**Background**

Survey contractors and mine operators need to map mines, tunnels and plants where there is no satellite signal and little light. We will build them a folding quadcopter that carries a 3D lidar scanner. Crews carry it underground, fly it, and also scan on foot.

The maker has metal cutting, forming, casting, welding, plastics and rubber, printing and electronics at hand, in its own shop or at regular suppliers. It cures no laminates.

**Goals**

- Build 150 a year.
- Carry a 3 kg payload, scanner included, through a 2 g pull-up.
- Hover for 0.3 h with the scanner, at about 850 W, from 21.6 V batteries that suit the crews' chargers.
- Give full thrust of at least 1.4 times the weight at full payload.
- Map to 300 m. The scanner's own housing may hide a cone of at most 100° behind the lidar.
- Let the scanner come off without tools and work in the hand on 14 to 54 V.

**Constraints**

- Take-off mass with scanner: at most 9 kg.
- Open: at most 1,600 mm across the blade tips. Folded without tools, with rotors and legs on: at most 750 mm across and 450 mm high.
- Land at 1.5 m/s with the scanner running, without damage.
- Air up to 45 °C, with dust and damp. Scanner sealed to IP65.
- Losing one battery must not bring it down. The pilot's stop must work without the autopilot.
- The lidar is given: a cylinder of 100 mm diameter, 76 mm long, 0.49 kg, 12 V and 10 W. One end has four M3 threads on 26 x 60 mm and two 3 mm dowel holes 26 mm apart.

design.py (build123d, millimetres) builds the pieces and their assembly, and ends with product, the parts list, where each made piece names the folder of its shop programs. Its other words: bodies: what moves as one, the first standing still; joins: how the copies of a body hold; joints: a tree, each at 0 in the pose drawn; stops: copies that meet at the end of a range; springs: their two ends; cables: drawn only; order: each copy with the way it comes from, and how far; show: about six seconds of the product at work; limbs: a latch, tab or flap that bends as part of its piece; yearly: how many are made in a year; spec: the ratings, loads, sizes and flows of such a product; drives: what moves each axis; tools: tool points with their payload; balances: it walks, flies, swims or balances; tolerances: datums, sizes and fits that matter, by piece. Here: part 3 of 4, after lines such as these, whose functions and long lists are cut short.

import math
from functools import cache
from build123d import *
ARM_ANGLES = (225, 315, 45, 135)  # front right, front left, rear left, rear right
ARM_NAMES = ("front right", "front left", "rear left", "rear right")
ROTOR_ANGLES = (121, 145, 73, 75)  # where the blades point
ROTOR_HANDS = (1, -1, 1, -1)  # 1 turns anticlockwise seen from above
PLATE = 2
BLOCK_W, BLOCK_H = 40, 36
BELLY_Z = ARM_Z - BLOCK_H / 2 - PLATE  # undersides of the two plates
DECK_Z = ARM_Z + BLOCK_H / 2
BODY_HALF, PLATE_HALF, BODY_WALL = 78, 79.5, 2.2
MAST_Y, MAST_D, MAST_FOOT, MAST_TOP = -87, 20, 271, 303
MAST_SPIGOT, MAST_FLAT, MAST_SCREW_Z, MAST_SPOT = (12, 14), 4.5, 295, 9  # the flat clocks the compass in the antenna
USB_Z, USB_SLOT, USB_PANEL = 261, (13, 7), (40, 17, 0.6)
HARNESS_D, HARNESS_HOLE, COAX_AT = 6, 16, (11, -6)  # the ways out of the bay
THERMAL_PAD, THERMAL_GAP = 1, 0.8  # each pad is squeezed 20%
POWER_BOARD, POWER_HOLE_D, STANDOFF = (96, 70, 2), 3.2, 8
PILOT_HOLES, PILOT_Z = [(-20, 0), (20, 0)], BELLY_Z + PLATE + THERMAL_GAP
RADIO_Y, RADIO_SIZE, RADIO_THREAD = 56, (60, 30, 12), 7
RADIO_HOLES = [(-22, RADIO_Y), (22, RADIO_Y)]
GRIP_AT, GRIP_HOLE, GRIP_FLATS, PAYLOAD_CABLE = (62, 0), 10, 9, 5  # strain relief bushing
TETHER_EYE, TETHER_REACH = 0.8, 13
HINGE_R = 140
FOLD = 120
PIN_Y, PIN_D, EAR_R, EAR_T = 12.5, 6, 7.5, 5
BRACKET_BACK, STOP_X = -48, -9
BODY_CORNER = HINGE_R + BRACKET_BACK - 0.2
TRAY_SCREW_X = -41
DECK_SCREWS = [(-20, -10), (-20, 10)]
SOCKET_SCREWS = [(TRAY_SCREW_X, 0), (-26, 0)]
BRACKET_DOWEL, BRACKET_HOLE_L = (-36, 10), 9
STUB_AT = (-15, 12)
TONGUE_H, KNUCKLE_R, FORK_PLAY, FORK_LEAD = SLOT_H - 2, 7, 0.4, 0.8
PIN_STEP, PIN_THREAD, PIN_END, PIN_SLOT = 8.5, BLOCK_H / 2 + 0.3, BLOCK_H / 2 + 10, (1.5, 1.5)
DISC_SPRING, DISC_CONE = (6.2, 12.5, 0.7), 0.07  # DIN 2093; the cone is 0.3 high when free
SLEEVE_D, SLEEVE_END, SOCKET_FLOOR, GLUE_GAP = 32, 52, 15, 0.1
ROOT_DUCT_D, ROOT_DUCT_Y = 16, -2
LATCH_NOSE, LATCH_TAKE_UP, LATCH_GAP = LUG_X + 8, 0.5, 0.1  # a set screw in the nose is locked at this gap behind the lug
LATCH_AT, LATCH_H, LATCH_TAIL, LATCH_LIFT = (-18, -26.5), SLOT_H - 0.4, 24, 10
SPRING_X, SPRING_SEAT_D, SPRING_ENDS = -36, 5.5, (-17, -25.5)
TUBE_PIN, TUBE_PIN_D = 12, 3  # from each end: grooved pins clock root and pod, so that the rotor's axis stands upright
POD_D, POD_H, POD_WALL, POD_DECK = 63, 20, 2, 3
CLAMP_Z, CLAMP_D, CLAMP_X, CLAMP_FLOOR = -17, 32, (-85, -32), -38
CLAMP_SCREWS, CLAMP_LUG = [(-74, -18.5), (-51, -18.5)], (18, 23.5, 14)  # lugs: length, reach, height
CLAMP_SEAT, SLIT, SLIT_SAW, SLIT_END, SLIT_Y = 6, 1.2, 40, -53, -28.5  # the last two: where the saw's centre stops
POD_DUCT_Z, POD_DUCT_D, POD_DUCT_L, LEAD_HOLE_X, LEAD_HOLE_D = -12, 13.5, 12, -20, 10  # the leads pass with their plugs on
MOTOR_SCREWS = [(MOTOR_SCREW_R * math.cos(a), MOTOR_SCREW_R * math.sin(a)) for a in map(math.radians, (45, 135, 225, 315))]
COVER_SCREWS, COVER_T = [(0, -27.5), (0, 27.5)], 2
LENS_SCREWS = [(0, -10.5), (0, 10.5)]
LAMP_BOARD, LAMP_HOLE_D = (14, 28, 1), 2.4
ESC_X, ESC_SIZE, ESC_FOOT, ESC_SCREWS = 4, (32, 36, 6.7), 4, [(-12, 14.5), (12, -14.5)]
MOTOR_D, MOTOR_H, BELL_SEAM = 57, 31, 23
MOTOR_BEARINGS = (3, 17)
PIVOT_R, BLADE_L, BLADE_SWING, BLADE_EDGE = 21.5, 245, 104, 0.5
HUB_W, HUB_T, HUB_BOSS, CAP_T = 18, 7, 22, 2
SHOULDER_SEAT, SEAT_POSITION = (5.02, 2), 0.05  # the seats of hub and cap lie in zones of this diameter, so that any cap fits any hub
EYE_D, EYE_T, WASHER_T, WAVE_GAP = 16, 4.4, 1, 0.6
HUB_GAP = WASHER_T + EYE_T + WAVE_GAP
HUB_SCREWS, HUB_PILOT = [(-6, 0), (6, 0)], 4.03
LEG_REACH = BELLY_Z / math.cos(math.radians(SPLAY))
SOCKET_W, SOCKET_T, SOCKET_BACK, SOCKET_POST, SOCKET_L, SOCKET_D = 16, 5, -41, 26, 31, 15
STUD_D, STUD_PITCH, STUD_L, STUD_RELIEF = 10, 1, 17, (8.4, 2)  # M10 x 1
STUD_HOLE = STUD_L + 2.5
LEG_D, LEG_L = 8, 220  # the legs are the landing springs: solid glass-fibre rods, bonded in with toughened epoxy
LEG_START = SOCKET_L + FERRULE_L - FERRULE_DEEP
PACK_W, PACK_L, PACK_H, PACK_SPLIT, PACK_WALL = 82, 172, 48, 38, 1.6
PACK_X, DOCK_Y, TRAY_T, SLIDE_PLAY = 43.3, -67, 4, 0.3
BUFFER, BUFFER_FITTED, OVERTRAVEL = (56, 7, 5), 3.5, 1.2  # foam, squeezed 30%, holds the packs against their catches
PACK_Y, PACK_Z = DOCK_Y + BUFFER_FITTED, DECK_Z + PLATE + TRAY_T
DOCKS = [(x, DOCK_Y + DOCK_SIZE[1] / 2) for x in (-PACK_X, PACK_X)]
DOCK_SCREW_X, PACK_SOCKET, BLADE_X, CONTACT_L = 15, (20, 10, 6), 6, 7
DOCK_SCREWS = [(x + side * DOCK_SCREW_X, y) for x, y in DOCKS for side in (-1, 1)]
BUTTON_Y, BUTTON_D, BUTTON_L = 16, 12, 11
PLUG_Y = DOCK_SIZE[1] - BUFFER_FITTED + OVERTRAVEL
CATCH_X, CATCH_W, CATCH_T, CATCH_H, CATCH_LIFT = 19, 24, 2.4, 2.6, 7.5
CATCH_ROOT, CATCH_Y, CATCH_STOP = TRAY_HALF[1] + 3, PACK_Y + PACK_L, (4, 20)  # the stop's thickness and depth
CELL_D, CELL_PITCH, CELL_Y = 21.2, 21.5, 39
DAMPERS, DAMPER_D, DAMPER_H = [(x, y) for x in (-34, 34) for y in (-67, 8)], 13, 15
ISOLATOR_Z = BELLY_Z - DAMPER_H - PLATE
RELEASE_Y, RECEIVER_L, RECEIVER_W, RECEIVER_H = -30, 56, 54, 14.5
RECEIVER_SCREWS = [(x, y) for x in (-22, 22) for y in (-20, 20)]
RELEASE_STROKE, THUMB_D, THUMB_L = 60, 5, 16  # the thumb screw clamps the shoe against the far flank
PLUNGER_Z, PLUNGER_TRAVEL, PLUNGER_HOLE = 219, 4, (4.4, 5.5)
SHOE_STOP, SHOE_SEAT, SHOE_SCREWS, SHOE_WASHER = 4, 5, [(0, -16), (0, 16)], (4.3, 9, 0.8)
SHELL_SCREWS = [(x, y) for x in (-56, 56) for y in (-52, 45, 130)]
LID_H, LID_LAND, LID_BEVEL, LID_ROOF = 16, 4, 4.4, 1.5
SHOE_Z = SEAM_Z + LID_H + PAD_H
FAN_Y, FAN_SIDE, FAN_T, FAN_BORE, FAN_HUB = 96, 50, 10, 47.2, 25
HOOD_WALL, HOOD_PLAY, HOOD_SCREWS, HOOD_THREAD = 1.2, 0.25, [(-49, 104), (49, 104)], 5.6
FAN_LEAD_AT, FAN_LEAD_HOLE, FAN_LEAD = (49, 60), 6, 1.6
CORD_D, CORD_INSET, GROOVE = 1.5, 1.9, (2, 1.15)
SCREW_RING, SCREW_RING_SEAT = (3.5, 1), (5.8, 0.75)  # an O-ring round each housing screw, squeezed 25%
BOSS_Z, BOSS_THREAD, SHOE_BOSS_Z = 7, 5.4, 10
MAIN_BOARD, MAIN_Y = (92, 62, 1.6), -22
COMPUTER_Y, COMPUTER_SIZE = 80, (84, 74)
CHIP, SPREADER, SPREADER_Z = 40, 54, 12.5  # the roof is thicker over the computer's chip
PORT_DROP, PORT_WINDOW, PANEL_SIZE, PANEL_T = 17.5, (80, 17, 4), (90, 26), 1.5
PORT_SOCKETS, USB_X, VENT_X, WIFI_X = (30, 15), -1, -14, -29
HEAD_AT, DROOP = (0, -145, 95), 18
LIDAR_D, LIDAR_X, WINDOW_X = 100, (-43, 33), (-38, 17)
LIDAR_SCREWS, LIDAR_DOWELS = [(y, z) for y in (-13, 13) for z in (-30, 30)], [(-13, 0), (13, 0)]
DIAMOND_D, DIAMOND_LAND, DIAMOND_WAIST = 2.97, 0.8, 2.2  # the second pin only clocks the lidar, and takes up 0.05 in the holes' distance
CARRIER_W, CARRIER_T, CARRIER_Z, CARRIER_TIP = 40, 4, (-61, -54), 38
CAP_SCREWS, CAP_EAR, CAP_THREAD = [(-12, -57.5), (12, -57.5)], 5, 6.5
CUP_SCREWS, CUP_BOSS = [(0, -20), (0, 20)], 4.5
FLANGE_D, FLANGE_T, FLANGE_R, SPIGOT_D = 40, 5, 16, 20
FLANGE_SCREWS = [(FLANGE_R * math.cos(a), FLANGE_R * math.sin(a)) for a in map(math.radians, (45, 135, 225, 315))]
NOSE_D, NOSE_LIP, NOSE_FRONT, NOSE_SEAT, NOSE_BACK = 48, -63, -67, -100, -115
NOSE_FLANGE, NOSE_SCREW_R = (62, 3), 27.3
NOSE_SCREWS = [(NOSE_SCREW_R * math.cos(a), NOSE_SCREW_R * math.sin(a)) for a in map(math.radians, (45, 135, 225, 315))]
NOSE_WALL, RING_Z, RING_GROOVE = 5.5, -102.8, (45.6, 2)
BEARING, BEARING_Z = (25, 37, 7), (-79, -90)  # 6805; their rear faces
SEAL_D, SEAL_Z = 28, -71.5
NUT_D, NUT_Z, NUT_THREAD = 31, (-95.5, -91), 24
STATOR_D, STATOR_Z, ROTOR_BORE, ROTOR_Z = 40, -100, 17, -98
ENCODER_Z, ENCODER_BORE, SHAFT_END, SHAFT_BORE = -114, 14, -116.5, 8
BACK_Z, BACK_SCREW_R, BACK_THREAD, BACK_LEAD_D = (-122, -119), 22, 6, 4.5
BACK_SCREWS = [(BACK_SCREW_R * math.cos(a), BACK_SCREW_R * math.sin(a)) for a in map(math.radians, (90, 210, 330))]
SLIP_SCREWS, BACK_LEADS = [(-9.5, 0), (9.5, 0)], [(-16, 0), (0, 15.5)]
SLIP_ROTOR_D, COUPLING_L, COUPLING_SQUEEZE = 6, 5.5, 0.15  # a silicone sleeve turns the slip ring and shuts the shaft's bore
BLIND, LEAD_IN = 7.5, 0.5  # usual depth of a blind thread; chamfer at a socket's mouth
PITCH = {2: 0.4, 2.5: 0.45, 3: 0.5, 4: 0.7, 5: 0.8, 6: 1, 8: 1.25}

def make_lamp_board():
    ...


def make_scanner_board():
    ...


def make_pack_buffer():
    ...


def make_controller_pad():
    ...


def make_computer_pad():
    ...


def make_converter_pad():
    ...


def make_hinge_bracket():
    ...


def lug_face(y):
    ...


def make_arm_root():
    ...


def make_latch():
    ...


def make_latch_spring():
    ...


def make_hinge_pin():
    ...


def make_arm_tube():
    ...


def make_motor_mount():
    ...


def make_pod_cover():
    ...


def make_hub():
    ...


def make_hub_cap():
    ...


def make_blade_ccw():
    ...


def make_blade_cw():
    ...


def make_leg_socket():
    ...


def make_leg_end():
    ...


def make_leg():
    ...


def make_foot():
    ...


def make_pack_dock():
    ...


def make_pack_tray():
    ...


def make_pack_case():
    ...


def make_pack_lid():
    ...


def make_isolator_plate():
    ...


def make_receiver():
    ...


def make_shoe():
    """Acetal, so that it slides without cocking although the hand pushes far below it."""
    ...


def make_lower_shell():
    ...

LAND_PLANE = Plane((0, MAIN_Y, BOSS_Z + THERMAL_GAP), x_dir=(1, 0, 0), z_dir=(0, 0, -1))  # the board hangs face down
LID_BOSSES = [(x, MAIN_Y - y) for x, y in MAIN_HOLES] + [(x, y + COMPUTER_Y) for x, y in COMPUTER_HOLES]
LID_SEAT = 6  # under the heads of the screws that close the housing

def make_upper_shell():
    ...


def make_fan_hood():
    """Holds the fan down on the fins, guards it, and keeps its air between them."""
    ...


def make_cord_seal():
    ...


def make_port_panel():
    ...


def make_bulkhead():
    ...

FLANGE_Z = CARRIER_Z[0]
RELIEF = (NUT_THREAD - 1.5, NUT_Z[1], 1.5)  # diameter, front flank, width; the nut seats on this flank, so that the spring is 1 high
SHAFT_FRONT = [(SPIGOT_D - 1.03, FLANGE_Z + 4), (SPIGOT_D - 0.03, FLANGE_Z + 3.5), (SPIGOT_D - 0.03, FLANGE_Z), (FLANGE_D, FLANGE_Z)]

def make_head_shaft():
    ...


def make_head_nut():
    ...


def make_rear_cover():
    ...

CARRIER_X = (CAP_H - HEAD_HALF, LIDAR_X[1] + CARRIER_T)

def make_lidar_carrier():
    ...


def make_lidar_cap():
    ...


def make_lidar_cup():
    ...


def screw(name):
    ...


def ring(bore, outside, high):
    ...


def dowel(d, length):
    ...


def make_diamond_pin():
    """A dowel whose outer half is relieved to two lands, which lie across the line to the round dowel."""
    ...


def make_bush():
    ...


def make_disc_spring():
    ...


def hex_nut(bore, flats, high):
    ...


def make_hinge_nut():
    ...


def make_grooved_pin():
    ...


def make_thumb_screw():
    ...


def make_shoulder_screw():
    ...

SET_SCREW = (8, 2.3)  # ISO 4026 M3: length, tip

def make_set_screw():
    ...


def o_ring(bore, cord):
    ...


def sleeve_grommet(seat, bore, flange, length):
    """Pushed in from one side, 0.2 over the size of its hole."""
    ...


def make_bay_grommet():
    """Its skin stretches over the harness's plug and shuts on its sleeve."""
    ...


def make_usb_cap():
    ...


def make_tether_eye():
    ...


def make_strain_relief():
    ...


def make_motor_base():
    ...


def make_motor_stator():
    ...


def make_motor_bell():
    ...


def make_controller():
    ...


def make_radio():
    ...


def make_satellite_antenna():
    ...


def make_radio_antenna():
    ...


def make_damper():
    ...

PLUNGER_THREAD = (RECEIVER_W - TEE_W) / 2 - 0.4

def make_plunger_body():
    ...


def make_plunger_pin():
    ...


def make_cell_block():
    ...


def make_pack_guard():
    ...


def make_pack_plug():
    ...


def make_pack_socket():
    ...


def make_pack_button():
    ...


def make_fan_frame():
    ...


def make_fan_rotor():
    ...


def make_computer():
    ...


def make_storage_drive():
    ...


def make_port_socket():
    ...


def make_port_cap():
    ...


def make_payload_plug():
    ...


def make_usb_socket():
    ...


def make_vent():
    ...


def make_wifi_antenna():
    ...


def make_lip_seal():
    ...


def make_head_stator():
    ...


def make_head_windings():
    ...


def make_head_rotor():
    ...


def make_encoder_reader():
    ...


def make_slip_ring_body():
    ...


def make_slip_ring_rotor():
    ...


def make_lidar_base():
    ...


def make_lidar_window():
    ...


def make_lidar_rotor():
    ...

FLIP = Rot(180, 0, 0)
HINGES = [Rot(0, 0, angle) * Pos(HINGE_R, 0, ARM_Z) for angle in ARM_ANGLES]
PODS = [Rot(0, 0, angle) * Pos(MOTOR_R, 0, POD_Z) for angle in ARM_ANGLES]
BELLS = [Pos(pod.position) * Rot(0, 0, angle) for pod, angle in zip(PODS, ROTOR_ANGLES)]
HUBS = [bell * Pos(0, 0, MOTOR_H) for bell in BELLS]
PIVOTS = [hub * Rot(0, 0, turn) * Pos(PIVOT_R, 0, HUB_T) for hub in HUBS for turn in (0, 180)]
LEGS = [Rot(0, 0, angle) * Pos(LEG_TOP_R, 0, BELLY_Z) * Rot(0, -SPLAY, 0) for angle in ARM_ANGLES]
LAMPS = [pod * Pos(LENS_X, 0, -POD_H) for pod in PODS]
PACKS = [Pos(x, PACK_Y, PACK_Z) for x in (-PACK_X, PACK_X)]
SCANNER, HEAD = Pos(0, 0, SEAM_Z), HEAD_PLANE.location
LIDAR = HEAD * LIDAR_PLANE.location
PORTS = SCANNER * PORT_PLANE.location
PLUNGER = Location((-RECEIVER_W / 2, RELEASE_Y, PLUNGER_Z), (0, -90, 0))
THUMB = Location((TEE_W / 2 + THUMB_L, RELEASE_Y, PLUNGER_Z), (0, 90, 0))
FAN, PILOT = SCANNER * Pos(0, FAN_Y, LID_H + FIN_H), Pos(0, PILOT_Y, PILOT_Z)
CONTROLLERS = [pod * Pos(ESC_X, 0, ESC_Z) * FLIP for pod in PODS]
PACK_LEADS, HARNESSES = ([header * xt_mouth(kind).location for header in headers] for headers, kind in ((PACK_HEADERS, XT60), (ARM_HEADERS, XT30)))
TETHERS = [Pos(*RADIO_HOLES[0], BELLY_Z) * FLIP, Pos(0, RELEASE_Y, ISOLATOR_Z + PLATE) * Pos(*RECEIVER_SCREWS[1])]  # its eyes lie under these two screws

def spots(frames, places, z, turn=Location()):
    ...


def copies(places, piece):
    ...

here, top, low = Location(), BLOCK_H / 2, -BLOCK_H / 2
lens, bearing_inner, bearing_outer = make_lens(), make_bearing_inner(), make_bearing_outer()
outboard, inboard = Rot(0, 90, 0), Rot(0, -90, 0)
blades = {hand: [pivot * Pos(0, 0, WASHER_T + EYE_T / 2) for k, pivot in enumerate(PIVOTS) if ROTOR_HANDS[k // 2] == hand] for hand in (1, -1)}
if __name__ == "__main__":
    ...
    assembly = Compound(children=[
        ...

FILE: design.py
        *copies(spots(PILOT, PILOT_HOLES, -THERMAL_GAP - PLATE, FLIP), screw("ISO7380 M3x6")),  # Autopilot screw
        Pos(0, USB_PANEL[2] - BODY_HALF, USB_Z) * Rot(90, 0, 0) * make_usb_cap(),  # USB cap
        *copies(spots(HINGES, [(BODY_CORNER - BODY_WALL - HINGE_R, 0)], 0, inboard), make_bay_grommet()),  # Bay grommet
        Pos(0, RADIO_Y, BELLY_Z + PLATE) * make_radio(),  # Radio
        *copies([TETHERS[0] * Pos(0, 0, TETHER_EYE), *spots(here, RADIO_HOLES[1:], BELLY_Z, FLIP)], screw("ISO7380 M3x8")),  # Radio screw
        *copies(TETHERS, make_tether_eye()),  # Tether eye
        Pos(*GRIP_AT, BELLY_Z) * FLIP * make_strain_relief(),  # Strain relief
        Pos(0, MAST_Y, MAST_TOP) * make_satellite_antenna(),  # Satellite antenna
        Pos(MAST_SPOT, MAST_Y, MAST_SCREW_Z) * outboard * screw("ISO7380 M3x10"),  # Mast screw
        *copies(spots(HINGES[2:], [STUB_AT], low - PLATE), make_radio_antenna()),  # Radio antenna
        *copies(HINGES, make_hinge_bracket()),  # Hinge bracket
        *copies(spots(HINGES, [BRACKET_DOWEL], low - PLATE), dowel(3, 8)),  # Bracket dowel
        *copies(spots(HINGES, DECK_SCREWS, top + PLATE), screw("ISO7380 M4x8")),  # Deck screw
        *copies(spots(HINGES, [(TRAY_SCREW_X, 0)], top + PLATE + TRAY_T), screw("ISO10642 M4x12")),  # Tray screw
        *copies(spots(HINGES, SOCKET_SCREWS, low - PLATE - SOCKET_T, FLIP), screw("ISO4762 M4x12")),  # Socket screw
        *copies(LEGS, make_leg_socket()),  # Leg socket
        *copies(spots(LEGS, [(0, 0)], -SOCKET_L), make_leg_end()),  # Leg end
        *copies(spots(LEGS, [(0, 0)], -LEG_START), make_leg()),  # Leg
        *copies(spots(LEGS, [(0, 0)], -LEG_REACH), make_foot()),  # Foot
        *copies(spots(HINGES, [(0, PIN_Y)], 0), make_hinge_pin()),  # Hinge pin
        *copies([hinge * Pos(0, PIN_Y, top + k * DISC_SPRING[2]) for hinge in HINGES for k in (0, 1)], make_disc_spring()),  # Hinge spring
        *copies(spots(HINGES, [(0, PIN_Y)], top + 2 * DISC_SPRING[2] + DISC_CONE), make_hinge_nut()),  # Hinge nut
        *copies(HINGES, make_latch()),  # Latch
        *copies(spots(HINGES, [(lug_face(LATCH_AT[1] + SET_SCREW[1] / 2) + LATCH_GAP + SET_SCREW[0], LATCH_AT[1])], 0, outboard), make_set_screw()),  # Latch screw
        *copies(spots(HINGES, [LATCH_AT], low), dowel(4, BLOCK_H)),  # Latch pin
        *copies(spots(HINGES, [(SPRING_X, SPRING_ENDS[0])], 0, Rot(90, 0, 0)), make_latch_spring()),  # Latch spring
        *copies(HINGES, make_arm_root()),  # Arm root
        *copies(spots(HINGES, [(0, PIN_Y)], TONGUE_H / 2) + spots(HINGES, [(0, PIN_Y)], -TONGUE_H / 2, FLIP), make_bush()),  # Hinge bush
        *copies(spots(HINGES, [(SOCKET_FLOOR + TUBE_PIN, 0)], SLEEVE_D / 2) + spots(PODS, [(CLAMP_FLOOR - TUBE_PIN, 0)], CLAMP_Z + CLAMP_D / 2), make_grooved_pin()),  # Tube pin
        *copies(spots(HINGES, [(STOP_X, ROOT_DUCT_Y)], 0, inboard) + [HEAD * Pos(0, 0, SHAFT_FRONT[0][1])], sleeve_grommet(ROOT_DUCT_D, 13, 18.5, 8)),  # Duct grommet
        *copies(spots(HINGES, [(SOCKET_FLOOR, 0)], 0), make_arm_tube()),  # Arm tube
        *copies(PODS, make_motor_mount()),  # Motor mount
        *copies(spots(PODS, CLAMP_SCREWS, CLAMP_Z + CLAMP_SEAT), screw("ISO4762 M3x12")),  # Clamp screw
        *copies(spots(PODS, [(CLAMP_FLOOR, 0)], POD_DUCT_Z, inboard), sleeve_grommet(POD_DUCT_D, 11.7, 14.8, 9)),  # Pod grommet
        *copies(spots(PODS, [(LEAD_HOLE_X, 0)], -POD_DECK, FLIP), sleeve_grommet(LEAD_HOLE_D, 8, 12, POD_DECK)),  # Motor grommet
        *copies(PODS, make_motor_base()),  # Motor base
        *copies(PODS, make_motor_stator()),  # Motor stator
        *copies([pod * Pos(0, 0, z) for pod in PODS for z in MOTOR_BEARINGS], ring(6.02, 13, 5)),  # Motor bearing
        *copies(BELLS, make_motor_bell()),  # Motor bell
        *copies(spots(PODS, MOTOR_SCREWS, -POD_DECK, FLIP), screw("ISO10642 M3x8")),  # Motor screw
        *copies(spots(CONTROLLERS, [(0, 0)], -THERMAL_PAD), make_controller_pad()),  # Controller pad
        *copies(CONTROLLERS, make_controller()),  # Motor controller
        *copies(spots(CONTROLLERS, ESC_SCREWS, ESC_SIZE[2]), screw("ISO4762 M2x10")),  # Controller screw
        *copies(spots(PODS, [(0, 0)], -POD_H), make_pod_cover()),  # Pod cover
        *copies(spots(PODS, COVER_SCREWS, -POD_H - COVER_T, FLIP), screw("ISO7380 M2.5x8")),  # Cover screw
        *copies(spots(LAMPS[:2], [(0, 0)], -COVER_T), lens),  # Green lens

        *copies(spots(LAMPS[2:], [(0, 0)], -COVER_T), lens),  # Red lens
        *copies(spots(LAMPS, [(0, 0)], LAMP_BOARD[2], FLIP), make_lamp_board()),  # Lamp board
        *copies(spots(LAMPS, LENS_SCREWS, LAMP_BOARD[2]), screw("TAPPING 2.2x8")),  # Lamp screw
        *copies(HUBS, make_hub()),  # Hub
        *copies(spots(HUBS, [(0, 0)], HUB_T + HUB_GAP), make_hub_cap()),  # Hub cap
        *copies(spots(HUBS, HUB_SCREWS, HUB_T + HUB_GAP + CAP_T), screw("ISO4762 M3x20")),  # Hub screw
        *copies(PIVOTS, make_shoulder_screw()),  # Blade screw
        *copies(PIVOTS, ring(5.3, 10, WASHER_T)),  # Blade washer
        *copies(spots(PIVOTS, [(0, 0)], WASHER_T + EYE_T), ring(5.3, 10, WAVE_GAP)),  # Blade spring
        *copies(blades[1], make_blade_ccw()),  # Anticlockwise blade
        *copies(blades[-1], make_blade_cw()),  # Clockwise blade
        Pos(0, 0, DECK_Z + PLATE) * make_pack_dock(),  # Pack dock
        Pos(0, 0, DECK_Z + PLATE) * make_pack_tray(),  # Pack tray
        *copies(spots(here, DOCKS, PACK_Z), make_pack_plug()),  # Pack plug
        *copies(spots(here, DOCK_SCREWS, DECK_Z, FLIP), screw("ISO7380 M3x5")),  # Plug screw
        Pos(0, DOCK_Y, PACK_Z + 5 + BUFFER[1] / 2) * Rot(-90, 0, 0) * make_pack_buffer(),  # Pack buffer
        *copies(PACKS, make_pack_case()),  # Pack case
        *copies(spots(PACKS, [(0, 0)], PACK_SPLIT), make_pack_lid()),  # Pack lid
        *copies(spots(PACKS, [(0, CELL_Y)], PACK_WALL), make_cell_block()),  # Cell block
        *copies(spots(PACKS, [(0, CELL_Y - 15)], PACK_WALL), make_pack_guard()),  # Pack guard
        *copies(spots(PACKS, [(0, PLUG_Y)], PACK_WALL), make_pack_socket()),  # Pack socket
        *copies(spots(PACKS, [(0, BUTTON_Y)], PACK_H), make_pack_button()),  # Pack button
        *copies(spots(here, DAMPERS, BELLY_Z - DAMPER_H), make_damper()),  # Damper
        *copies(spots(here, DAMPERS, BELLY_Z + PLATE) + spots(here, DAMPERS, ISOLATOR_Z, FLIP), screw("ISO7380 M3x6")),  # Damper screw
        Pos(0, 0, ISOLATOR_Z) * make_isolator_plate(),  # Isolator plate
        Pos(0, RELEASE_Y, ISOLATOR_Z) * make_receiver(),  # Receiver
        *[Pos(x, RELEASE_Y + y, ISOLATOR_Z + PLATE + TETHER_EYE * (k == 1)) * screw("ISO7380 M3x8") for k, (x, y) in enumerate(RECEIVER_SCREWS)],  # Receiver screw
        THUMB * make_thumb_screw(),  # Thumb screw
        PLUNGER * make_plunger_body(),  # Plunger body
        PLUNGER * make_plunger_pin(),  # Plunger pin
        Pos(0, RELEASE_Y, SHOE_Z) * make_shoe(),  # Shoe
        *copies(spots(Pos(0, RELEASE_Y), SHOE_SCREWS, SHOE_Z + SHOE_SEAT), ring(*SHOE_WASHER)),  # Shoe washer
        *copies(spots(Pos(0, RELEASE_Y), SHOE_SCREWS, SHOE_Z + SHOE_SEAT + SHOE_WASHER[2]), screw("ISO4762 M4x12")),  # Shoe screw
        FAN * make_fan_frame(),  # Fan frame
        FAN * make_fan_rotor(),  # Fan rotor
        SCANNER * Pos(0, 0, LID_H) * make_fan_hood(),  # Fan hood
        *copies(spots(SCANNER, HOOD_SCREWS, LID_H + HOOD_WALL), screw("ISO7380 M3x6")),  # Hood screw
        SCANNER * Pos(*FAN_LEAD_AT, LID_H) * sleeve_grommet(FAN_LEAD_HOLE, FAN_LEAD, 8.5, 3.5),  # Fan grommet
        SCANNER * make_upper_shell(),  # Upper shell
        SCANNER * make_lower_shell(),  # Lower shell
        SCANNER * Pos(0, 0, GROOVE[1] / 2) * make_cord_seal(),  # Cord seal
        *copies(spots(SCANNER, SHELL_SCREWS, SCREW_RING_SEAT[1] / 2), o_ring(*SCREW_RING)),  # Screw O-ring
        *copies(spots(SCANNER, SHELL_SCREWS, LID_SEAT), screw("ISO4762 M3x12")),  # Housing screw
        SCANNER * Pos(0, MAIN_Y, BOSS_Z) * FLIP * make_scanner_board(),  # Scanner board
        SCANNER * Pos(0, COMPUTER_Y, BOSS_Z - 1.6) * make_computer(),  # Computer
        SCANNER * Pos(0, COMPUTER_Y + 5, BOSS_Z - 1.6) * make_storage_drive(),  # Storage drive
        SCANNER * Pos(0, COMPUTER_Y, SPREADER_Z - THERMAL_PAD) * make_computer_pad(),  # Computer pad
        SCANNER * LAND_PLANE.location * make_converter_pad(),  # Converter pad
        *copies(spots(SCANNER, LID_BOSSES, BOSS_Z - 1.6, FLIP), screw("ISO7380 M2.5x6")),  # Board screw
        PORTS * make_port_panel(),  # Port panel
        *[PORTS * Pos(x, 0, PANEL_T) * make_port_socket() for x in PORT_SOCKETS],  # Port socket
        *[PORTS * Pos(x, 0, -PANEL_T) * FLIP * hex_nut(9, 11, 2) for x in PORT_SOCKETS],  # Port nut
        PORTS * Pos(PORT_SOCKETS[0], 0, PANEL_T) * make_payload_plug(),  # Payload plug
        PORTS * Pos(PORT_SOCKETS[1], 0, PANEL_T) * make_port_cap(),  # Port cap
        PORTS * Pos(USB_X, 0, PANEL_T) * make_usb_socket(),  # USB socket
        PORTS * Pos(VENT_X, 0, PANEL_T) * make_vent(),  # Vent
        PORTS * Pos(WIFI_X, 0, -PANEL_T) * make_wifi_antenna(),  # Wi-Fi antenna
        HEAD * make_bulkhead(),  # Bulkhead
        HEAD * Pos(0, 0, RING_Z) * o_ring(RING_GROOVE[0], 1.5),  # Bulkhead O-ring
        *copies(spots(HEAD, NOSE_SCREWS, NOSE_SEAT + NOSE_FLANGE[1]), screw("ISO4762 M3x8")),  # Bulkhead screw
        HEAD * Pos(0, 0, SEAL_Z) * make_lip_seal(),  # Lip seal
        *[HEAD * Pos(0, 0, z) * bearing_outer for z in BEARING_Z],  # Head bearing outer
        *[HEAD * Pos(0, 0, z) * bearing_inner for z in BEARING_Z],  # Head bearing inner
        HEAD * make_head_shaft(),  # Head shaft
        HEAD * Pos(0, 0, NUT_Z[1]) * ring(25.2, 28.4, BEARING_Z[1] - NUT_Z[1]),  # Preload spring
        HEAD * make_head_nut(),  # Head nut
        HEAD * Pos(0, 0, STATOR_Z) * FLIP * make_head_stator(),  # Head stator
        HEAD * Pos(0, 0, STATOR_Z) * FLIP * make_head_windings(),  # Head windings
        HEAD * Pos(0, 0, ROTOR_Z) * FLIP * make_head_rotor(),  # Head rotor
        HEAD * Pos(0, 0, ENCODER_Z) * FLIP * ring(ENCODER_BORE, 28, 2.7),  # Encoder ring
        HEAD * Pos(0, 0, BACK_Z[1]) * make_encoder_reader(),  # Encoder reader
        HEAD * make_rear_cover(),  # Rear cover
        *copies(spots(HEAD, BACK_SCREWS, BACK_Z[0], FLIP), screw("ISO4762 M2x12")),  # Rear cover screw
        *copies(spots(HEAD, BACK_LEADS, BACK_Z[0], FLIP), sleeve_grommet(BACK_LEAD_D, 2.8, 6, BACK_Z[1] - BACK_Z[0])),  # Cover grommet
        HEAD * Pos(0, 0, SHAFT_END) * ring(SLIP_ROTOR_D - COUPLING_SQUEEZE, SHAFT_BORE + COUPLING_SQUEEZE, COUPLING_L),  # Coupling sleeve
        HEAD * Pos(0, 0, BACK_Z[0]) * make_slip_ring_body(),  # Slip ring body
        HEAD * Pos(0, 0, BACK_Z[0]) * make_slip_ring_rotor(),  # Slip ring rotor
        *copies(spots(HEAD, SLIP_SCREWS, BACK_Z[0] - 1.5, FLIP), screw("ISO4762 M2x4")),  # Slip ring screw
        HEAD * make_lidar_carrier(),  # Lidar carrier
        HEAD * Pos(0, FLANGE_R, FLANGE_Z - 4) * dowel(3, 8),  # Carrier dowel
        *copies(spots(HEAD, FLANGE_SCREWS, CARRIER_Z[1]), screw("ISO10642 M3x12")),  # Carrier screw
        LIDAR * make_lidar_base(),  # Lidar base
        LIDAR * make_lidar_window(),  # Lidar window
        LIDAR * make_lidar_rotor(),  # Lidar rotor
        LIDAR * Pos(*LIDAR_DOWELS[0], CARRIER_X[1] - 8) * dowel(3, 8),  # Lidar dowel
        LIDAR * Pos(*LIDAR_DOWELS[1], CARRIER_X[1] - 8) * make_diamond_pin(),  # Diamond pin
        *copies(spots(LIDAR, LIDAR_SCREWS, CARRIER_X[1]), screw("ISO7380 M3x8")),  # Lidar screw
        HEAD * make_lidar_cup(),  # Lidar cup
        *copies(spots(LIDAR, CUP_SCREWS, CARRIER_X[1] + CUP_BOSS), screw("ISO4762 M3x8")),  # Cup screw
        HEAD * make_lidar_cap(),  # Lidar cap
        *copies(spots(LIDAR, CAP_SCREWS, CARRIER_X[0] - CAP_EAR, FLIP), screw("ISO4762 M3x10")),  # Cap screw
    ])


# ================================================================ the product
def made(folder, material, finish, **more):
    return {"folder": folder, "material": material, "finish": finish, **more}


def bought(name, material, finish, grams, *threads, **more):
    return {"bought": name, "material": material, "finish": finish, "grams": grams, **({"threads": list(threads)} if threads else {}), **more}


def fastener(name, finish="blackened steel"):
    return {"bought": name, "finish": finish}


def thread(male, d, pitch, x, y, z0, z1):
    return {"male": male, "d": d, "pitch": pitch, "from": [x, y, z0], "to": [x, y, z1]}


def point(frame, *at):
    return [round(v, 3) for v in (frame * Pos(*at)).position]


def way(frame, *along):
    return [round(v, 5) for v in ((frame * Pos(*along)).position - frame.position).normalized()]


def each(name, count, first=1):
    return [f"{name}-{k}" for k in range(first, first + count)]


def of_arm(k, name, count=1):
    return each(name, count, k * count + 1)


def blades_of(k):
    return each("Anticlockwise blade" if ROTOR_HANDS[k] > 0 else "Clockwise blade", 2, k // 2 * 2 + 1)


def lens_of(k):
    return f"Green lens-{k + 1}" if k < 2 else f"Red lens-{k - 1}"


def put(names, along=None, travel=30):
    names = [names] if isinstance(names, str) else names
    return {"put": names, "from": along, "travel": travel} if along else {"put": names}


def steered(name, *moves):
    """Each move is (direction, length), from its place outward."""
    return {"put": [name], "path": [[round(v * length, 3) for v in along] for along, length in moves]}


AL, AL_HARD, BLACK, WHITE, NYLON = "aluminium 6061-T6", "aluminium 7075-T6", "#26282b anodised aluminium", "#eeeeec paint", "#333538 plastic"
MOTOR = "brushless outrunner motor 5014, 240 KV, 25 V 30 A, 1.2 N m"
TORQUE_MOTOR = "frameless torque motor 40 x 8, bore 17, 0.1 N m, gimbal winding 12 V 1 A"  # 2 A at its peak, which its driver gives
LIDAR_UNIT = "lidar unit, 32 channels, 300 m, 12 V 10 W, with its spin motor"
ENCODER, SLIP_RING = "absolute magnetic ring encoder 28, 17 bit, 5 V", "capsule slip ring 12.5, 12 ways, 2 A, Ethernet"
PLUNGER_UNIT, COMPUTER = "index plunger M8x1, pin 4, travel 4, short", "computer module 12 V 40 W with 512 GB drive and Wi-Fi"
FAN_UNIT = "sealed axial fan 50 x 50 x 10 with brushless motor, 12 V 1.2 W, 18 m3/h, IP68"
# Every screw in metal goes in with medium threadlocker, and the legs' studs carry a locking patch
PIECES = {
    "Belly plate": made("belly_plate", AL, BLACK), "Deck plate": made("deck_plate", AL, BLACK), "Body shell": made("body_shell", "PA12", NYLON),
    "Hinge bracket": made("hinge_bracket", AL, BLACK), "Arm root": made("arm_root", AL, BLACK), "Latch": made("latch", AL_HARD, "#3a3e44 anodised aluminium"),
    "Hinge pin": made("hinge_pin", "stainless steel 303", "stainless steel", threads=[thread(True, PIN_D, 1, 0, 0, PIN_END, PIN_THREAD)]),
    "Latch spring": made("latch_spring", "stainless steel 304", "stainless steel"),
    "Arm tube": made("arm_tube", AL, "#22262c anodised aluminium"), "Motor mount": made("motor_mount", AL, BLACK), "Pod cover": made("pod_cover", "PA12", NYLON),
    "Green lens": made("lens", "PC", "#58f060 plastic"), "Red lens": made("lens", "PC", "#ff4830 plastic"),
    "Hub": made("hub", AL_HARD, BLACK), "Hub cap": made("hub_cap", AL_HARD, BLACK),
    "Anticlockwise blade": made("blade_ccw", "PA6-GF30", "black plastic"), "Clockwise blade": made("blade_cw", "PA6-GF30", "black plastic"),
    "Leg socket": made("leg_socket", AL_HARD, BLACK, threads=[thread(False, STUD_D, STUD_PITCH, 0, 0, -SOCKET_L, STUD_HOLE - SOCKET_L)]),
    "Leg end": made("leg_end", AL_HARD, BLACK, threads=[thread(True, STUD_D, STUD_PITCH, 0, 0, STUD_RELIEF[1], STUD_L)]), "Foot": made("foot", "rubber EPDM", "black rubber"),
    "Pack dock": made("pack_dock", "PA12", NYLON), "Pack tray": made("pack_tray", "PA12", NYLON),
    "Pack case": made("pack_case", "PA12", "#45484b plastic"), "Pack lid": made("pack_lid", "PA12", "#45484b plastic"),
    "Receiver": made("receiver", AL, BLACK), "Shoe": made("shoe", "acetal (POM)", "black plastic"), "Isolator plate": made("isolator_plate", AL, BLACK),
    "Upper shell": made("upper_shell", AL, WHITE), "Lower shell": made("lower_shell", "aluminium A356", WHITE), "Port panel": made("port_panel", "PA12", WHITE),
    "Fan hood": made("fan_hood", "PA12", "#eeeeec plastic"),
    "Bulkhead": made("bulkhead", AL, WHITE), "Rear cover": made("rear_cover", AL, "aluminium"), "Lidar carrier": made("lidar_carrier", AL, WHITE),
    "Head shaft": made("head_shaft", AL_HARD, "#55585a anodised aluminium", threads=[thread(True, NUT_THREAD, 1, 0, 0, RELIEF[1] - RELIEF[2], NUT_Z[0] - 1)]),
    "Head nut": made("head_nut", AL, "aluminium", threads=[thread(False, NUT_THREAD, 1, 0, 0, *NUT_Z)]),
    "Lidar cap": made("lidar_cap", "PA12", "#eeeeec plastic"), "Lidar cup": made("lidar_cup", "PA12", "#eeeeec plastic"),
    "Power board": made("power_board", "FR4", "green"), "Lamp board": made("lamp_board", "FR4", "green"), "Scanner board": made("scanner_board", "FR4", "green"),
    "Pack buffer": made("pack_buffer", "foam", "dark grey"),
    **{f"{name} pad": made(f"{name.lower()}_pad", "silicone", "grey") for name in ("Autopilot", "Controller", "Computer", "Converter")},  # filled to conduct heat, with an adhesive face
    **{name: fastener(size) for size, names in {
        "TAPPING 2.2x8": ["Lamp screw"], "ISO7380 M2.5x6": ["Board screw"], "ISO7380 M2.5x8": ["Cover screw"], "ISO7380 M3x5": ["Plug screw"], "ISO7380 M3x6": ["Autopilot screw", "Damper screw", "Hood screw"],
        "ISO7380 M3x8": ["Power board screw", "Radio screw", "Receiver screw", "Lidar screw"], "ISO7380 M4x8": ["Deck screw"], "ISO10642 M3x8": ["Motor screw"],
        "ISO10642 M3x12": ["Carrier screw"], "ISO10642 M4x12": ["Tray screw"], "ISO4762 M2x4": ["Slip ring screw"], "ISO4762 M2x10": ["Controller screw"], "ISO4762 M2x12": ["Rear cover screw"],
        "ISO4762 M3x8": ["Bulkhead screw", "Cup screw"], "ISO4762 M3x10": ["Cap screw"], "ISO4762 M3x12": ["Clamp screw", "Housing screw"],
        "ISO4762 M3x20": ["Hub screw"], "ISO4762 M4x12": ["Socket screw", "Shoe screw"], "ISO7089 M4": ["Shoe washer"], "ISO4026 M3x8": ["Latch screw"], "ISO7040 M6": ["Hinge nut"]}.items() for name in names},
    "Shell screw": fastener("TAPPING 2.9x9.5", "stainless steel"), "Mast screw": fastener("ISO7380 M3x10", "stainless steel"),
    "Standoff": fastener(f"STANDOFF M3x{STANDOFF}", "zinc steel"), "Blade washer": {"bought": "NYLON M5"},
    **{name: fastener("ISO2338 3x8", "stainless steel") for name in ("Bracket dowel", "Carrier dowel", "Lidar dowel")}, "Latch pin": fastener(f"ISO2338 4x{BLOCK_H}", "stainless steel"),
    "Diamond pin": bought(f"diamond locating pin, shank 3 m6 x {CARRIER_T}, head {DIAMOND_D} x {CARRIER_T}", "stainless steel", "stainless steel", 0.35),
    "Tube pin": bought("grooved pin 3 x 5, round head, steel, ISO 8746", "mild steel", "zinc steel", 0.45),
    "Hinge spring": bought("disc spring DIN 2093 A, 12.5 x 6.2 x 0.7, 660 N", "spring steel 51CrV4", "blackened steel", 0.51),
    "Thumb screw": bought(f"knurled thumb screw M{THUMB_D} x {THUMB_L}, head 13", "stainless steel", "blackened steel", 11, thread(True, THUMB_D, 0.8, 0, 0, 0, -THUMB_L)),
    "Head bearing outer": {"bought": "BEARING 6805"}, "Head bearing inner": {"bought": "BEARING 6805"}, "Bulkhead O-ring": {"bought": "ORING 45.6x1.5"}, "Screw O-ring": {"bought": "ORING 3.5x1"},
    "Blade spring": bought("wave spring washer 5.3 x 10 x 0.15, 1.1 high, 0.6 at 25 N", "stainless spring steel", "stainless steel", 0.07),
    "Hinge bush": bought("flanged plain bush 6 x 8 x 6, flange 12, bronze", "phosphor bronze", "bronze", 1.7),
    "Blade screw": bought("shoulder screw 5 x 10, M4, low head", "alloy steel 12.9", "blackened steel", 3.3, thread(True, 4, 0.7, 0, 0, -SHOULDER_SEAT[1], 0.2 - HUB_T)),
    "Leg": bought(f"pultruded S-glass fibre epoxy rod {LEG_D}, black, {LEG_L} long", "glass fibre epoxy", "#2b2d30 plastic", 22),
    "Motor base": bought(MOTOR, AL_HARD, BLACK, 24, *[thread(False, 3, 0.5, x, y, 0, 5.8) for x, y in MOTOR_SCREWS]),
    "Motor stator": bought(MOTOR, "copper on silicon steel", "copper", 115), "Motor bearing": bought(MOTOR, "bearing steel", "steel", 2.7),
    "Motor bell": bought(MOTOR, "aluminium, steel and magnets", "#202226 paint", 72, *[thread(False, 3, 0.5, x, y, MOTOR_H, MOTOR_H - 7.5) for x, y in HUB_SCREWS]),
    "Motor controller": bought("potted sensorless motor controller 25 V 40 A, CAN, freewheeling, with plugs and 5 V lamp outputs", "aluminium and FR4", "black", 20),
    "Pack header": bought("XT60PW-M angled board plug, 2 poles, 60 A", "pa66 and brass", "yellow plastic", 3.5), "Pack lead plug": bought("XT60-F cable socket, 2 poles, 60 A", "pa66 and brass", "yellow plastic", 3.5),
    "Arm header": bought("XT30PW-M angled board plug, 2 poles, 30 A", "pa66 and brass", "yellow plastic", 1.2), "Harness plug": bought("XT30U-F cable socket, 2 poles, 30 A", "pa66 and brass", "yellow plastic", 1),
    "Signal header": bought("latching signal board plug, upright, 2 poles, pitch 2", "pa66 and brass", "black plastic", 0.2), "Signal plug": bought("latching signal cable socket, 2 poles, pitch 2", "pa66 and brass", "black plastic", 0.3),
    "Autopilot": bought("autopilot with mission computer, inertial sensors, barometer and three CAN ports, 5 V 10 W", "aluminium and FR4", "#1c1d1f paint", 80,
                        *[thread(False, 3, 0.5, x, y, -THERMAL_GAP, 6 - THERMAL_GAP) for x, y in PILOT_HOLES]),
    "Radio": bought("radio link module 2.4 GHz, 5 V 4 W, with a stop output", "aluminium and FR4", "dark grey paint", 45, *[thread(False, 3, 0.5, x, 0, 0, RADIO_THREAD) for x, _ in RADIO_HOLES]),
    "Satellite antenna": bought("helical satellite antenna with receiver and compass, 5 V 0.5 W", "ABS", "#2c3036 plastic", 30,
                                {"male": False, "d": 3, "pitch": 0.5, "from": [MAST_FLAT, 0, MAST_SCREW_Z - MAST_TOP], "to": [MAST_FLAT - BLIND, 0, MAST_SCREW_Z - MAST_TOP]}),
    "Radio antenna": bought("swivel stub antenna 2.4 GHz, M5 base", "ABS", "black plastic", 6, thread(True, 5, 0.8, 0, 0, 0, 7)),
    "Strain relief": bought("strain relief bushing, hole 10 x 9, round cord 5", "pa6", "black plastic", 0.95),
    **{f"{name} grommet": bought(f"rubber sleeve grommet for a hole of {d}", "rubber", "black rubber", grams)
       for name, d, grams in (("Duct", ROOT_DUCT_D, 0.9), ("Pod", POD_DUCT_D, 0.5), ("Motor", LEAD_HOLE_D, 0.1), ("Cover", BACK_LEAD_D, 0.07), ("Fan", FAN_LEAD_HOLE, 0.15))},
    "Bay grommet": bought(f"rubber membrane grommet for a hole of {HARNESS_HOLE}, IP67", "rubber EPDM", "black rubber", 0.8),
    "USB cap": bought("rubber cap for a USB-C opening", "silicone", "black rubber", 0.3), "Port cap": bought("rubber cap for a push-pull socket, IP67", "silicone", "black rubber", 0.7),
    "Tether eye": bought("crimp eye M3 for wire rope 1.5", "stainless steel", "stainless steel", 0.7),
    "Fan frame": bought(FAN_UNIT, "PBT and copper", "black plastic", 14), "Fan rotor": bought(FAN_UNIT, "PBT and magnets", "black plastic", 9),
    "Coupling sleeve": bought("silicone tube, cut to length", "silicone", "grey rubber", 0.2),
    "Damper": bought("silicone damper 13 x 15, M3 inserts at both ends", "silicone", "#55585c rubber", 3.5, thread(False, 3, 0.5, 0, 0, 0, 5.5), thread(False, 3, 0.5, 0, 0, DAMPER_H, DAMPER_H - 5.5)),
    "Plunger body": bought(PLUNGER_UNIT, "stainless steel", "blackened steel", 5, thread(True, 8, 1, 0, 0, 0, -PLUNGER_THREAD)), "Plunger pin": bought(PLUNGER_UNIT, "steel pin with a pa6 knob", "black", 4),
    "Cell block": bought("lithium-ion battery block 6S2P of 21700 cells, 21.6 V 7.3 Ah, 70 A", "lithium-ion cells", "#3c6e9c plastic", 890),
    "Pack guard": bought("smart battery protection board 6S, 70 A and 120 A for 10 s, with switch, fuse, soft start, balancer, thermistor, gauge and CAN", "FR4", "green", 40),
    "Pack button": bought("sealed piezo push button 12 with charge lamps", "aluminium", "dark grey paint", 3),
    "Pack plug": bought("blade battery plug, 2 poles of 70 A and 4 signal pins", "pa66 and copper", "black plastic", 9,
                        *[thread(False, 3, 0.5, x, 0, -TRAY_T, -SLIDE_PLAY) for x in (-DOCK_SCREW_X, DOCK_SCREW_X)]),
    "Pack socket": bought("shrouded blade battery socket, 2 poles of 70 A and 4 signal contacts", "pa66 and copper", "black plastic", 5),
    "Computer": bought(COMPUTER, "FR4 and aluminium", "green", 75), "Storage drive": bought(COMPUTER, "FR4", "black", 8),
    "Port socket": bought("push-pull panel socket M9, 8 pins, 60 V 5 A, IP67", "brass", "nickel", 5, thread(True, 9, 0.5, 0, 0, 0, -12)),
    "Port nut": bought("panel nut M9 x 0.5", "brass", "nickel", 0.7, thread(False, 9, 0.5, 0, 0, 0, 2)),
    "Payload plug": bought("push-pull cable plug, 8 pins, 60 V 5 A, IP67", "brass", "blackened steel", 8),
    "USB socket": bought("sealed USB-C panel socket", "pa66", "black plastic", 3), "Vent": bought("membrane vent 5, with an adhesive flange", "pa66", "light grey plastic", 0.3),
    "Wi-Fi antenna": bought("self-adhesive Wi-Fi antenna", "FR4", "black", 0.5), "Cord seal": bought("O-ring cord 1.5, joined, 675 long", "rubber NBR", "black rubber", 1.5),
    "Lip seal": bought("low-friction lip seal 28 x 37 x 4", "rubber NBR", "black rubber", 2),
    "Preload spring": bought("wave spring washer 25 x 28.4, 2 high, 1 at 40 N", "spring steel", "steel", 0.4),
    "Head stator": bought(TORQUE_MOTOR, "laminated silicon steel", "steel", 29.5), "Head windings": bought(TORQUE_MOTOR, "copper, potted", "copper", 30),
    "Head rotor": bought(TORQUE_MOTOR, "steel ring with neodymium magnets", "nickel", 22.4),
    "Encoder ring": bought(ENCODER, "steel", "blackened steel", 6), "Encoder reader": bought(ENCODER, "FR4", "green", 3),
    "Slip ring body": bought(SLIP_RING, "pa66", "black plastic", 5), "Slip ring rotor": bought(SLIP_RING, "pa66 and gold", "gold", 3),
    "Lidar base": bought(LIDAR_UNIT, "aluminium", "#1c1d1f paint", 190, *[thread(False, 3, 0.5, x, y, LIDAR_X[1], LIDAR_X[1] - 5) for x, y in LIDAR_SCREWS]),
    "Lidar window": bought(LIDAR_UNIT, "PC", "#141416 plastic", 70), "Lidar rotor": bought(LIDAR_UNIT, "aluminium, glass and FR4", "dark grey paint", 230),
}

UPWARD, DOWNWARD = [0, 0, 1], [0, 0, -1]
FORE, AFT, LIDAR_UP, LIDAR_DOWN = way(HEAD, 0, 0, 1), way(HEAD, 0, 0, -1), way(HEAD, -1, 0, 0), way(HEAD, 1, 0, 0)
PORT_OUT, PORT_IN = way(PORTS, 0, 0, 1), way(PORTS, 0, 0, -1)
SIDES, LIDAR_PINS = ("right", "left"), ["Lidar dowel-1", "Diamond pin-1"]
BODIES = {"frame": ["Belly plate-1"]}
JOINS, JOINTS, STOPS, SPRINGS, DRIVES, LIMBS = [], [], [], [], [], []
IN_LINE = {f"{name} rotor": (arm - blades) * hand % 180 for name, arm, blades, hand in zip(ARM_NAMES, ARM_ANGLES, ROTOR_ANGLES, ROTOR_HANDS)}  # blades along the arms
ARM_GROUPS, BRACKET_STEPS, ARM_STEPS, LEG_STEPS, PROPELLER_STEPS, PACK_STEPS = [], [], [], [], [], []

for k, name in enumerate(ARM_NAMES):
    hinge, pod, n, next_name = HINGES[k], PODS[k], k + 1, ARM_NAMES[(k + 1) % 4]
    outward, inward, near, down_leg = way(hinge, 1, 0, 0), way(hinge, -1, 0, 0), way(hinge, 0, -1, 0), way(LEGS[k], 0, 0, -1)
    bracket, root, tube, mount, latch, bell = (f"{piece}-{n}" for piece in ("Hinge bracket", "Arm root", "Arm tube", "Motor mount", "Latch", "Motor bell"))
    bushes, motor = [f"Hinge bush-{n}", f"Hinge bush-{n + 4}"], [f"Motor base-{n}", f"Motor stator-{n}", *of_arm(k, "Motor bearing", 2)]
    duct_grommet, pod_grommet, motor_grommet, setting = (f"{piece}-{n}" for piece in ("Duct grommet", "Pod grommet", "Motor grommet", "Latch screw"))
    root_pin, pod_pin, bay_plug, pod_plug, bay_signal, pod_signal = (f"{piece}-{n + later}" for piece in ("Tube pin", "Harness plug", "Signal plug") for later in (0, 4))
    BODIES[f"{name} arm"] = [root, tube, mount, root_pin, pod_pin, pod_plug, pod_signal, duct_grommet, pod_grommet, motor_grommet, *bushes, *motor, lens_of(k), *of_arm(k, "Motor screw", 4),
                             *[f"{piece}-{n}" for piece in ("Controller pad", "Motor controller", "Pod cover", "Lamp board")],
                             *[copy for piece in ("Clamp screw", "Controller screw", "Cover screw", "Lamp screw") for copy in of_arm(k, piece, 2)]]
    BODIES[f"{name} latch"] = [latch, setting]
    BODIES[f"{name} rotor"] = [bell, f"Hub-{n}", f"Hub cap-{n}", *[copy for piece in ("Hub screw", "Blade screw", "Blade washer", "Blade spring") for copy in of_arm(k, piece, 2)]]
    JOINS += [[f"Bracket dowel-{n}", bracket, "press"], [f"Latch pin-{n}", bracket, "press"],
              *[[bush, root, "press"] for bush in bushes], [tube, root, "glue"], [root_pin, root, "press"], [pod_pin, mount, "press"], [mount, tube, "clamp"],
              [f"Controller pad-{n}", f"Motor controller-{n}", "glue"], [pod_plug, f"Motor controller-{n}", "press"],
              [pod_signal, f"Motor controller-{n}", "press"], [f"Signal header-{n}", "Power board-1", "solder"], [bay_signal, f"Signal header-{n}", "press"],
              [f"Arm header-{n}", "Power board-1", "solder"], [bay_plug, f"Arm header-{n}", "press"], [f"Bay grommet-{n}", "Body shell-1", "press"],
              [duct_grommet, root, "press"], [pod_grommet, mount, "press"], [motor_grommet, mount, "press"],
              [f"Leg-{n}", f"Leg end-{n}", "glue"], [f"Foot-{n}", f"Leg-{n}", "press"]]
    JOINTS += [{"name": f"{name} latch", "type": "hinge", "on": "frame", "moves": f"{name} latch", "at": point(hinge, *LATCH_AT, 0), "axis": DOWNWARD, "range": [0, LATCH_LIFT]},
               {"name": f"{name} fold", "type": "hinge", "on": "frame", "moves": f"{name} arm", "at": point(hinge, 0, PIN_Y, 0), "axis": UPWARD, "range": [0, FOLD],
                "after": {f"{name} latch": LATCH_LIFT, f"{next_name} fold": FOLD / 2, **IN_LINE}, "holds_by": [setting, root]},  # the arms fold over each other, so they go together
               {"name": f"{name} rotor", "type": "hinge", "on": f"{name} arm", "moves": f"{name} rotor", "at": point(pod, 0, 0, MOTOR_H), "axis": [0, 0, ROTOR_HANDS[k]]}]
    for j, blade in enumerate(blades_of(k)):
        BODIES[f"{name} blade {j + 1}"] = [blade]
        JOINTS.append({"name": f"{name} blade {j + 1}", "type": "hinge", "on": f"{name} rotor", "moves": f"{name} blade {j + 1}", "at": point(PIVOTS[2 * k + j], 0, 0, 3),
                       "axis": UPWARD, "range": [-BLADE_SWING, BLADE_SWING], "holds_by": [f"Blade spring-{2 * k + j + 1}", blade]})
    STOPS += [{"joint": f"{name} {joint}", "at": at, "between": [piece, bracket]} for joint, piece, end in (("fold", root, FOLD), ("latch", latch, LATCH_LIFT)) for at in (0, end)]
    SPRINGS.append({"copy": f"Latch spring-{n}", "from": ["frame", point(hinge, SPRING_X, SPRING_ENDS[0], 0)], "to": [f"{name} latch", point(hinge, SPRING_X, SPRING_ENDS[1], 0)]})
    DRIVES.append({"joint": f"{name} rotor", "by": [f"Motor stator-{n}", bell], "rated": 0.7, "peak": 1.2, "speed": 3500 * 6})
    BRACKET_STEPS += [put(bracket, UPWARD, 45), put(f"Bracket dowel-{n}", DOWNWARD, 12), put(f"Leg socket-{n}", DOWNWARD, 45), put(of_arm(k, "Socket screw", 2), DOWNWARD, 45)]
    ARM_GROUPS += [
        {"group": f"{name} lamp", "steps": [put(f"Pod cover-{n}"), put(lens_of(k), DOWNWARD, 40), put(f"Lamp board-{n}", UPWARD, 10), put(of_arm(k, "Lamp screw", 2), UPWARD, 15)]},
        {"group": f"{name} pod", "steps": [put(mount), put(pod_grommet, inward, 60), put(motor_grommet, DOWNWARD, 35)]},
        {"group": f"{name} controller", "steps": [put(f"Motor controller-{n}"), put(f"Controller pad-{n}", UPWARD, 10)]},
        {"group": f"{name} arm", "steps": [
            put(root), put(bushes[0], UPWARD, 15), put(bushes[1], DOWNWARD, 15), put(tube, outward, 45), put(root_pin, UPWARD, 12),
            put(duct_grommet, inward, 12), put(f"@{name} pod", outward, 55), put(pod_pin, UPWARD, 12),
            put(of_arm(k, "Clamp screw", 2), UPWARD, 25), put([*motor, bell], UPWARD, 10), put(of_arm(k, "Motor screw", 4), DOWNWARD, 40),
            put(f"@{name} controller", DOWNWARD, 35), put(of_arm(k, "Controller screw", 2), DOWNWARD, 35), steered(pod_plug, (inward, 7), (DOWNWARD, 30)), steered(pod_signal, (inward, 7), (DOWNWARD, 30)),
            put(f"@{name} lamp", DOWNWARD, 20), put(of_arm(k, "Cover screw", 2), DOWNWARD, 45)]}]
    ARM_STEPS += [steered(f"Bay grommet-{n}", (inward, 8), (UPWARD, 40)), put(f"@{name} arm", outward, 30), put(f"Hinge pin-{n}", DOWNWARD, 50),
                  *[put(copy, UPWARD, 12) for copy in (*of_arm(k, "Hinge spring", 2), f"Hinge nut-{n}")],
                  put(f"Latch spring-{n}", near, 15), put(latch, near, 20), put(f"Latch pin-{n}", UPWARD, 45), put(setting, outward, 15),
                  steered(bay_plug, (way(HARNESSES[k], 0, 0, 1), 7), (UPWARD, 40)), put(bay_signal, UPWARD, 40)]
    LEG_STEPS += [{"group": f"{name} leg", "steps": [put(f"Leg end-{n}"), put(f"Leg-{n}", down_leg, 45)]}, put(f"@{name} leg", down_leg, 25), put(f"Foot-{n}", down_leg, 25)]
    PROPELLER_STEPS += [put(f"Hub-{n}", UPWARD, 15), put(of_arm(k, "Blade washer", 2), UPWARD, 15), put(blades_of(k), UPWARD, 25), put(of_arm(k, "Blade spring", 2), UPWARD, 15),
                        put(f"Hub cap-{n}", UPWARD, 15), put(of_arm(k, "Blade screw", 2), UPWARD, 25), put(of_arm(k, "Hub screw", 2), UPWARD, 30)]

for k, side in enumerate(SIDES):
    x, n = (-CATCH_X, CATCH_X)[k], k + 1
    case, lid, button, socket, guard, cells = (f"{piece}-{n}" for piece in ("Pack case", "Pack lid", "Pack button", "Pack socket", "Pack guard", "Cell block"))
    BODIES[f"{side} pack"] = [case, lid, button, socket, guard, cells]
    JOINS += [*[[piece, case, "glue"] for piece in (socket, guard, cells, lid)], [button, lid, "glue"],
              [f"Pack header-{n}", "Power board-1", "solder"], [f"Pack lead plug-{n}", f"Pack header-{n}", "press"]]
    LIMBS.append({"name": f"{side} catch", "of": "Pack tray-1", "box": [[x - CATCH_W / 2 - 1, CATCH_ROOT, -1], [x + CATCH_W / 2 + 1, CATCH_Y + 20, TRAY_T + CATCH_H + 1]],
                  "at": [x, CATCH_ROOT, PACK_Z - CATCH_T / 2], "axis": [-1, 0, 0], "range": [0, CATCH_LIFT]})
    STOPS.append({"joint": f"{side} catch", "at": CATCH_LIFT, "between": [f"{side} catch", "Body shell-1"]})
    JOINTS.append({"name": f"{side} pack", "type": "slide", "on": "frame", "moves": f"{side} pack", "at": point(PACKS[k], 0, PACK_L / 2, 3), "axis": [0, 1, 0], "range": [0, 150],
                   "comes_out": True, "after": {f"{side} catch": CATCH_LIFT}, "holds_by": ["Pack tray-1", case]})
    PACK_STEPS += [{"group": f"{side} pack lid", "steps": [put(lid), put(button, UPWARD, 15)]},
                   {"group": f"{side} pack", "steps": [put(case), put(socket, [0, -1, 0], 25), *[put(piece, UPWARD, 45) for piece in (guard, cells, f"@{side} pack lid")]]}, put(f"@{side} pack", [0, 1, 0], 195)]

BODIES["plunger"], BODIES["clamp"], BODIES["fan"] = ["Plunger pin-1"], ["Thumb screw-1"], ["Fan rotor-1"]
BODIES["scanner"] = [*[f"{piece}-1" for piece in (
    "Upper shell", "Lower shell", "Shoe", "Cord seal", "Scanner board", "Computer", "Storage drive", "Computer pad", "Converter pad", "Port panel", "Payload plug", "Port cap", "USB socket", "Vent", "Wi-Fi antenna",
    "Fan frame", "Fan hood", "Fan grommet", "Bulkhead", "Bulkhead O-ring", "Lip seal", "Head stator", "Head windings", "Encoder reader", "Rear cover", "Slip ring body")],
    *[copy for piece, count in (("Shoe screw", 2), ("Shoe washer", 2), ("Hood screw", 2), ("Housing screw", 6), ("Screw O-ring", 6), ("Cover grommet", 2), ("Board screw", 9), ("Port socket", 2), ("Port nut", 2),
                                ("Bulkhead screw", 4), ("Head bearing outer", 2), ("Rear cover screw", 3), ("Slip ring screw", 2)) for copy in each(piece, count)]]
BODIES["head"] = ["Duct grommet-5", *[f"{piece}-1" for piece in (
    "Head shaft", "Coupling sleeve", "Preload spring", "Head nut", "Head rotor", "Encoder ring", "Slip ring rotor", "Lidar carrier", "Carrier dowel", "Lidar dowel", "Diamond pin", "Lidar base", "Lidar window", "Lidar cup", "Lidar cap")],
    *[copy for piece, count in (("Head bearing inner", 2), ("Carrier screw", 4), ("Lidar screw", 4), ("Cup screw", 2), ("Cap screw", 2)) for copy in each(piece, count)]]
BODIES["lidar rotor"] = ["Lidar rotor-1"]
JOINS += [*[[standoff, "Belly plate-1", "press"] for standoff in each("Standoff", 4)], ["Strain relief-1", "Belly plate-1", "snap"],
          *[[f"{a}-1", f"{b}-1", "glue"] for a, b in (
              ("Autopilot pad", "Autopilot"), ("Head bearing inner", "Head shaft"), ("Port panel", "Lower shell"), ("USB socket", "Port panel"),
              ("Wi-Fi antenna", "Port panel"), ("Head stator", "Bulkhead"), ("Head rotor", "Head shaft"), ("Encoder ring", "Head shaft"), ("Encoder reader", "Rear cover"),
              ("Computer pad", "Upper shell"), ("Converter pad", "Upper shell"), ("Vent", "Port panel"), ("Pack buffer", "Pack dock"))],
          ["Head nut-1", "Head shaft-1", "glue"],  # threadlocker, once the spring is 1 high
          ["Payload plug-1", "Port socket-1", "press"],  # it latches, and is pulled by its collar before the scanner slides off
          *[[f"{a}-1", f"{b}-1", "press"] for a, b in (("Lip seal", "Bulkhead"), ("Carrier dowel", "Head shaft"), ("Coupling sleeve", "Head shaft"), ("Slip ring rotor", "Coupling sleeve"),
                                                        ("USB cap", "Body shell"), ("Fan grommet", "Upper shell"))], ["Port cap-1", "Port socket-2", "press"],
          ["Duct grommet-5", "Head shaft-1", "press"], *[[grommet, "Rear cover-1", "press"] for grommet in each("Cover grommet", 2)],
          *[[outer, "Bulkhead-1", "press"] for outer in each("Head bearing outer", 2)], *[[pin, "Lidar carrier-1", "press"] for pin in LIDAR_PINS]]
JOINTS += [
    {"name": "plunger", "type": "slide", "on": "frame", "moves": "plunger", "at": point(PLUNGER, 0, 0, 0), "axis": [-1, 0, 0], "range": [0, PLUNGER_TRAVEL], "holds_by": ["Plunger body-1", "Plunger pin-1"]},
    {"name": "clamp", "type": "screw", "on": "frame", "moves": "clamp", "at": point(THUMB, 0, 0, 0), "axis": [1, 0, 0], "pitch": PITCH[THUMB_D], "range": [0, 13 * 360],
     "comes_out": True, "holds_by": ["Thumb screw-1", "Shoe-1"]},
    {"name": "quick release", "type": "slide", "on": "frame", "moves": "scanner", "at": [0, RELEASE_Y, PLUNGER_Z], "axis": [0, 1, 0], "range": [0, RELEASE_STROKE],
     "comes_out": True, "after": {"clamp": 360, "plunger": PLUNGER_TRAVEL}, "holds_by": ["Plunger pin-1", "Shoe-1"]},
    {"name": "fan", "type": "hinge", "on": "scanner", "moves": "fan", "at": point(FAN, 0, 0, FAN_T / 2), "axis": DOWNWARD},
    {"name": "head", "type": "hinge", "on": "scanner", "moves": "head", "at": point(HEAD, 0, 0, BEARING_Z[0]), "axis": FORE},
    {"name": "lidar spin", "type": "hinge", "on": "head", "moves": "lidar rotor", "at": list(HEAD_AT), "axis": LIDAR_DOWN}]
DRIVES += [{"joint": "head", "by": ["Head stator-1", "Head rotor-1"], "rated": 0.1, "peak": 0.2, "speed": 180},
           {"joint": "lidar spin", "by": ["Lidar base-1", "Lidar rotor-1"], "rated": 0.01, "peak": 0.03, "speed": 7200},
           {"joint": "fan", "by": ["Fan frame-1", "Fan rotor-1"], "rated": 0.001, "peak": 0.002, "speed": 5000 * 6}]

SCANNER_GROUPS = [
    {"group": "nose", "steps": [
        put("Bulkhead-1"), put(["Head bearing outer-1", "Head bearing inner-1"], FORE, 25), put("Lip seal-1", FORE, 15), put(["Head bearing outer-2", "Head bearing inner-2"], AFT, 40),
        put("Head shaft-1", FORE, 60), put("Preload spring-1", AFT, 35), put("Head nut-1", AFT, 35), put("Head rotor-1", AFT, 25), put(["Head stator-1", "Head windings-1"], AFT, 25),
        put(["Encoder ring-1", "Coupling sleeve-1"], AFT, 10), put("Duct grommet-5", FORE, 15), put("@rear cover", AFT, 10), put(each("Rear cover screw", 3), AFT, 18), put(["Slip ring body-1", "Slip ring rotor-1"], AFT, 18),
        put(each("Slip ring screw", 2), AFT, 25), put("Bulkhead O-ring-1", AFT, 45)]},
    {"group": "ports", "steps": [put("Port panel-1"), put(each("Port socket", 2), PORT_OUT, 20), put(each("Port nut", 2), PORT_IN, 15), put(["USB socket-1", "Vent-1"], PORT_OUT, 18), put("Wi-Fi antenna-1", PORT_IN, 15)]},
    {"group": "lid", "steps": [
        put("Upper shell-1"), put(["Computer pad-1", "Converter pad-1"], DOWNWARD, 20), put(["Computer-1", "Storage drive-1"], DOWNWARD, 20), put("Scanner board-1", DOWNWARD, 15),
        put(each("Board screw", 9), DOWNWARD, 18), put(["Cord seal-1", *each("Screw O-ring", 6)], DOWNWARD, 8), put("Shoe-1", UPWARD, 15), put(each("Shoe washer", 2), UPWARD, 15), put(each("Shoe screw", 2), UPWARD, 30),
        put(["Fan frame-1", "Fan rotor-1", "Fan grommet-1"], UPWARD, 15), put("Fan hood-1", UPWARD, 25), put(each("Hood screw", 2), UPWARD, 25)]},
    {"group": "hull", "steps": [put("Lower shell-1"), put("@nose", FORE, 60), put(each("Bulkhead screw", 4), FORE, 50), put("@ports", PORT_OUT, 20)]},
    {"group": "scanner", "steps": [  # it is closed on its back, so that the seals lie in their seats
        put("@lid"), put("@hull", DOWNWARD, 15), put(each("Housing screw", 6), UPWARD, 35),
        put("Carrier dowel-1", FORE, 15), put("Lidar carrier-1", FORE, 15), put(each("Carrier screw", 4), FORE, 110), put(LIDAR_PINS, LIDAR_DOWN, 15),
        put(["Lidar base-1", "Lidar window-1", "Lidar rotor-1"], LIDAR_UP, 110), put(each("Lidar screw", 4), LIDAR_DOWN, 15), put("Lidar cup-1", LIDAR_DOWN, 40),
        put(each("Cup screw", 2), LIDAR_DOWN, 20), put("Lidar cap-1", LIDAR_UP, 15), put(each("Cap screw", 2), LIDAR_UP, 20)]}]
